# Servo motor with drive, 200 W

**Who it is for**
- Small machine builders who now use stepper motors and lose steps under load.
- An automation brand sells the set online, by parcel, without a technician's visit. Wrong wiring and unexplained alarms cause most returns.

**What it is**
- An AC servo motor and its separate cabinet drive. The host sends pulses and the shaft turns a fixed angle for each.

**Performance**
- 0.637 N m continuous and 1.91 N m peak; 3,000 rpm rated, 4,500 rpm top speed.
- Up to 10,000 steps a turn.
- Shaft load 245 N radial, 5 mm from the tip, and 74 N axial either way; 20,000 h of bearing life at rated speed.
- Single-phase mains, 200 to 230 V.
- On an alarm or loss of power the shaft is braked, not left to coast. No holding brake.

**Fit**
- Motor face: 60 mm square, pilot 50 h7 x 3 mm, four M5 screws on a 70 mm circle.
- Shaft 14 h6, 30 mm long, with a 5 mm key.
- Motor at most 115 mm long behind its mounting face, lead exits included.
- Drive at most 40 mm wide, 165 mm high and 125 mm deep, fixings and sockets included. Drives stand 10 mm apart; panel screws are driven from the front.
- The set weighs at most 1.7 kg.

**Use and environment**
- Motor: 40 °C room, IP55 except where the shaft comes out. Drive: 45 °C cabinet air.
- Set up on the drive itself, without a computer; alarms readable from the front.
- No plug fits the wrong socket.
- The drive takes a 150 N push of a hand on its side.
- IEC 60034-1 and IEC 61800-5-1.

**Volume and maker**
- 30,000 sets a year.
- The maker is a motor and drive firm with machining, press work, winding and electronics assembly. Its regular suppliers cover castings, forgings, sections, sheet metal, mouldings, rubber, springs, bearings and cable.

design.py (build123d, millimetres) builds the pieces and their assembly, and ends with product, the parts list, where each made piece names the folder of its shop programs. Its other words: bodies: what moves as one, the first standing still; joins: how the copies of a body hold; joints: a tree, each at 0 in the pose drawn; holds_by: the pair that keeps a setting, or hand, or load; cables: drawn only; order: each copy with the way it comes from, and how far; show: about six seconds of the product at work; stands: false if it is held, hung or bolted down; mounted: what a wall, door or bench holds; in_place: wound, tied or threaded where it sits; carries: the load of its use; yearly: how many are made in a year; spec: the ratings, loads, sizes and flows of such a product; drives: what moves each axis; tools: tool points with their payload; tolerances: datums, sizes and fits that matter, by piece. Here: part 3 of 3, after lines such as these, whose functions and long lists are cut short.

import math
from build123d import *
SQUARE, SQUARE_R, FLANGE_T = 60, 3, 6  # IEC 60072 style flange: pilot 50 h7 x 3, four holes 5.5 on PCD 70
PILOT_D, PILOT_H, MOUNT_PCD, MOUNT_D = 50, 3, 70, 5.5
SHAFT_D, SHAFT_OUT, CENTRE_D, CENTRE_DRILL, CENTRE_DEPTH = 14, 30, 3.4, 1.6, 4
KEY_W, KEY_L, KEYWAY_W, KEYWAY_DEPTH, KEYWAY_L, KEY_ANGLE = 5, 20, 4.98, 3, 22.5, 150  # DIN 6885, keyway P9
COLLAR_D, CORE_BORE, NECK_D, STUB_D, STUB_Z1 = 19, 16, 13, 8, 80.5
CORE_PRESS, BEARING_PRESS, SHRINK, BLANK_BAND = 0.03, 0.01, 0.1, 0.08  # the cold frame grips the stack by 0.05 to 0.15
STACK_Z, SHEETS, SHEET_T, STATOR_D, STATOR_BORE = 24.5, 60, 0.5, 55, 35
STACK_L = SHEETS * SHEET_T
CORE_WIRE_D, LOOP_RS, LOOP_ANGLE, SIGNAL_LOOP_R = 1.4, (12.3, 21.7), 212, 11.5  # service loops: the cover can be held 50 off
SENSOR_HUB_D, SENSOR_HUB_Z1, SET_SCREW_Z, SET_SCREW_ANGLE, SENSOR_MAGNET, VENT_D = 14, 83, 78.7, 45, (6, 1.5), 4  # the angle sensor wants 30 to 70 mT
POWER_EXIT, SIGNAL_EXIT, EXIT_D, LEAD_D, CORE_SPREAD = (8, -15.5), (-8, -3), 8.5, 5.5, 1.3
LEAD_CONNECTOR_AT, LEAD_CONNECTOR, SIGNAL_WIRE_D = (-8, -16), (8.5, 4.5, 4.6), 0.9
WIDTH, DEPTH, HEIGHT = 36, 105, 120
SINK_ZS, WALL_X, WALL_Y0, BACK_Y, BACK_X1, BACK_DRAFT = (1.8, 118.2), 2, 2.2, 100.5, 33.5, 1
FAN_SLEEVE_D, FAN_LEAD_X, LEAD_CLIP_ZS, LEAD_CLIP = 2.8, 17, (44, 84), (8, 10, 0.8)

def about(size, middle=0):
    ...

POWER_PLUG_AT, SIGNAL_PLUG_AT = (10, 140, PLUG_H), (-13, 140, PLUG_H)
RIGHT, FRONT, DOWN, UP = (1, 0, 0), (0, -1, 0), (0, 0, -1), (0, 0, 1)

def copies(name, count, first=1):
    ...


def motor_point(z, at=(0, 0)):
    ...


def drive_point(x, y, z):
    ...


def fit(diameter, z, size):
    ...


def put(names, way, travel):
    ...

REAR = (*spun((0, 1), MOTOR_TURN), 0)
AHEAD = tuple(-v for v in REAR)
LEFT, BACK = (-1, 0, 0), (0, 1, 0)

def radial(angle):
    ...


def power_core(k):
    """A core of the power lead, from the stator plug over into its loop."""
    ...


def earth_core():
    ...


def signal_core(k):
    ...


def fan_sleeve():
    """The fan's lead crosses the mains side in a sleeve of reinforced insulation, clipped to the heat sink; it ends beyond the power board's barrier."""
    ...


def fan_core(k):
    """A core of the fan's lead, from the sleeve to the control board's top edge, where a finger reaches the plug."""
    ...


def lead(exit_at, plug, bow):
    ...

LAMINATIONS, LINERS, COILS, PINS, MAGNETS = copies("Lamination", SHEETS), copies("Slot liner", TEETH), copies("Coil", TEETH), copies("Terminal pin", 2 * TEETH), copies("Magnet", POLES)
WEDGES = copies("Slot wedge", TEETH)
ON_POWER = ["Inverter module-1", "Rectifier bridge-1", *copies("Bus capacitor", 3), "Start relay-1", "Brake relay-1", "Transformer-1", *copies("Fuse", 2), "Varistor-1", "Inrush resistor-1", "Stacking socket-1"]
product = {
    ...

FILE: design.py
    # Rails
    #   200 to 230 V AC, 3.3 A at low mains: supply header L1, L2 > a 5 A fuse in each line > varistor > bridge > inrush resistor (16 J at switch-on), bypassed by the start relay
    #   325 V DC, 1 A: three bus capacitors (0.8 A of ripple each) > inverter module; also on the supply header for a regeneration unit; bled by 4 x 56 kohm in series
    #   15 V, 0.1 A, at bus minus: flyback supply > gate drivers, relay coils, 5 V regulator of the isolators
    #   5 V, 0.5 A, isolated: flyback supply > stacking connector > control board (3.3 V), encoder, fan
    #   24 V from the host, on the I/O socket: optocouplers only
    # Motor, 1.1 A, peak 3.3 A: inverter module (10 A) > motor header (10 A) > extension cable > power plug > power lead, 4 x 0.5 mm2 with reinforced cores > stator plug > connection board > coils
    # Short circuit: a shunt under all three legs trips the module at 7.9 A within 2 us; an optocoupler tells the processor's break input. Earth faults blow a line fuse.
    # Over-temperature: thermistor at the heat sink's post > stacking connector > processor
    # Earth: earth screws on the heat sink > extension cable > power plug > earth tag on the rear bracket > spigots, set in sealant, and tie screws > frame, stator and flange
    # Encoder: sensor and line driver > lead connector > encoder lead, 10 cores and shield > encoder plug > extension cable > encoder socket > line receiver
    # Fan, 0.1 A: control board > fan connector > sleeved fan lead
    # Stop: the host's stop button opens its mains contactor and the servo-on input; the gates go off and the brake relay drops and shorts the windings.
    "cables": [
        *[{"d": CORE_WIRE_D, "finish": f"{colour} plastic", "through": power_core(k)} for k, colour in enumerate(("red", "white", "blue"))],
        {"d": CORE_WIRE_D, "finish": "green plastic", "through": earth_core()},
        {"d": LEAD_D, "finish": "black rubber", "through": lead(POWER_EXIT, POWER_PLUG_AT, 30)},
        {"d": LEAD_D, "finish": "black rubber", "through": lead(SIGNAL_EXIT, SIGNAL_PLUG_AT, 18)},
        *[{"d": SIGNAL_WIRE_D, "finish": f"{colour} plastic", "through": signal_core(k - 2)} for k, colour in enumerate(("red", "blue", "green", "yellow", "white"))],
        {"d": FAN_SLEEVE_D, "finish": "white plastic", "through": fan_sleeve()},
        *[{"d": SIGNAL_WIRE_D, "finish": colour, "through": fan_core(k - 1)} for k, colour in enumerate(("red plastic", "black plastic", "yellow plastic"))],
    ],
    "order": [
        {"group": "stator", "steps": [
            {"put": [LAMINATIONS[0]]},
            *[put(name, REAR, 5) for name in LAMINATIONS[1:]],
            put("End insulator-1", AHEAD, 10),
            put("End insulator-2", REAR, 10),
            put(LINERS, REAR, 45),
            put(PINS, REAR, 10),
            *[{"put": [name], "in_place": "wound"} for name in COILS],
            put(WEDGES, REAR, 45),
            {"group": "star", "steps": [{"put": ["Connection board-1"]}, put(["Stator header-1", *copies("Header pin", 3)], REAR, 8)]},
            put("@star", REAR, 10),
            {"put": ["Terminal sleeve-1"], "in_place": "wound"},
            put("Frame-1", AHEAD, 60),  # the shrinking fixture clocks the slots to the frame's flats, so that the header meets the bracket's window
        ]},
        {"put": ["Shaft-1"]},
        put("Rotor core-1", REAR, 60),
        put(MAGNETS, REAR, 35),
        {"put": ["Magnet band-1"], "in_place": "wound"},
        put(["Front bearing inner-1", "Front bearing outer-1"], AHEAD, 50),
        put("Circlip-1", AHEAD, 35),
        put(["Rear bearing inner-1", "Rear bearing outer-1"], REAR, 20),
        put("Front flange-1", AHEAD, 50),
        {"put": ["Bearing retainer-1"], "path": [[3 * v for v in REAR], [0, 0, SQUARE]]},
        put(copies("Retainer screw", 3), AHEAD, 20),
        put("@stator", REAR, 75),
        {"group": "bracket", "steps": [{"put": ["Rear bracket-1"]}, put("Wave washer-1", AHEAD, 15)]},  # a dab of grease keeps the washer in its seat
        put("@bracket", REAR, 20),
        put(copies("Tie screw", 4), REAR, 75),
        put("Sensor hub-1", REAR, 15),
        put("Set screw-1", radial(SET_SCREW_ANGLE), 5),
        put("Sensor magnet-1", REAR, 5),
        {"group": "encoder", "steps": [{"put": ["Encoder board-1"]}, put("Lead connector-1", REAR, 8)]},
        put("@encoder", REAR, 10),
        put(copies("Encoder screw", 3), REAR, 10),
        put("Gasket-1", REAR, 20),
        # The cover, with both leads in it, is held beside the motor on the service loops while plugs and earth tag go on, through the encoder board's notch.
        {"group": "cover", "steps": [{"put": ["Encoder cover-1"]}, put(copies("Grommet", 2), AHEAD, 25)]},
        put(["Stator plug-1", *copies("Crimp socket", 3)], REAR, 25),
        {"put": ["Earth tag-1"], "path": [[4 * v for v in REAR], [2 * v for v in radial(0)], [15 * v for v in REAR]]},
        put("Lock washer-1", REAR, 15),
        put("Motor earth screw-1", REAR, 15),
        put("@cover", REAR, 20),
        put(copies("Cover screw", 4), REAR, 25),
        put("Key-1", radial(KEY_ANGLE), 6),
        put(["Power plug-1", "Encoder plug-1"], UP, 20),  # crimped on once the leads are through the cover
        put("Heat sink-1", RIGHT, 40),
        put("Insulating sheet-1", RIGHT, 15),
        put(["Fan frame-1", "Fan rotor-1"], RIGHT, 35),
        put(copies("Fan screw", 2), DOWN, 16),
        {"group": "control", "steps": [
            {"put": ["Control board-1"]},
            put(["IO shell-1", "IO insert-1"], RIGHT, 10),
            put(["Encoder shell-1", "Encoder insert-1"], RIGHT, 10),
            *[put([f"Switch body-{k}", f"Switch knob-{k}"], RIGHT, 10) for k in (1, 2)],
            put(["Stacking header-1", "Fan connector-1"], RIGHT, 10),
            put(copies("Lamp guide", 2), LEFT, 5),
            *[put(name, RIGHT, 10) for name in copies("Alarm guide", 5)],
        ]},
        put("@control", RIGHT, 35),
        put([*copies("Board screw", 3), *copies("Spacer", 3)], RIGHT, 25),
        put(copies("Lead clip", 2), RIGHT, 20),
        {"group": "power", "steps": [
            {"put": ["Power board-1"]},
            put(ON_POWER, LEFT, 10),
            put(["Supply header-1", "Motor header-1", *copies("Header blade", 8)], LEFT, 10),
        ]},
        put("@power", RIGHT, 30),
        put([*copies("Board screw", 5, 4), *copies("Device screw", 3)], RIGHT, 20),
        put("Case-1", FRONT, 115),
        put("Case screw-1", DOWN, 8),
        put(copies("Earth washer", 2), FRONT, 8),
        put(copies("Earth screw", 2), FRONT, 8),
    ],
    "show": [
        {"move": {"pulse switch": 67.5, "filter switch": 45}, "seconds": 0.8},
        {"move": {"shaft": 90, "fan": 720}, "seconds": 0.6},
        {"move": {"shaft": 180, "fan": 1440}, "seconds": 0.6},
        {"move": {"shaft": 900, "fan": 3960}, "seconds": 2.1, "steady": True},
        {"move": {"shaft": 0, "fan": 6120}, "seconds": 1.9},
    ],
    # Stator and rotor core carry the torque by their grip alone.
    "tolerances": {
        "Lamination": {"features": [fit(STATOR_D + SHRINK, SHEET_T / 2, list(about(BLANK_BAND)))]},
        "Frame": {"features": [fit(STATOR_D, STACK_Z + STACK_L / 2, "JS6")]},
        "Rotor core": {"features": [fit(CORE_BORE, STACK_L / 2, "H7")]},
        "Shaft": {"features": [fit(CORE_BORE + CORE_PRESS, STACK_Z + STACK_L / 2, "js6")]},
    },
    "stands": False,
    "mounted": ["Front flange-1", "Heat sink-1"],
    "carries": [{"on": ["Shaft-1"], "newtons": 245}],
    "spec": {
        "grams": 1400,
        "volts": 230,
        "watts": 200,
        "mates": [["Front flange-1", f"PCD {MOUNT_PCD}"]],
        "loads": [{"joint": "shaft", "newton_metres": 1.91}, {"on": "Shaft-1", "newtons": 74, "way": REAR, "at": motor_point(-SHAFT_OUT)},
                  {"on": "Heat sink-1", "newtons": 150, "way": RIGHT, "at": drive_point(0, WALL_Y0 + 4, HEIGHT / 2)}],  # a hand against the drive's left side, near the front
    },
}
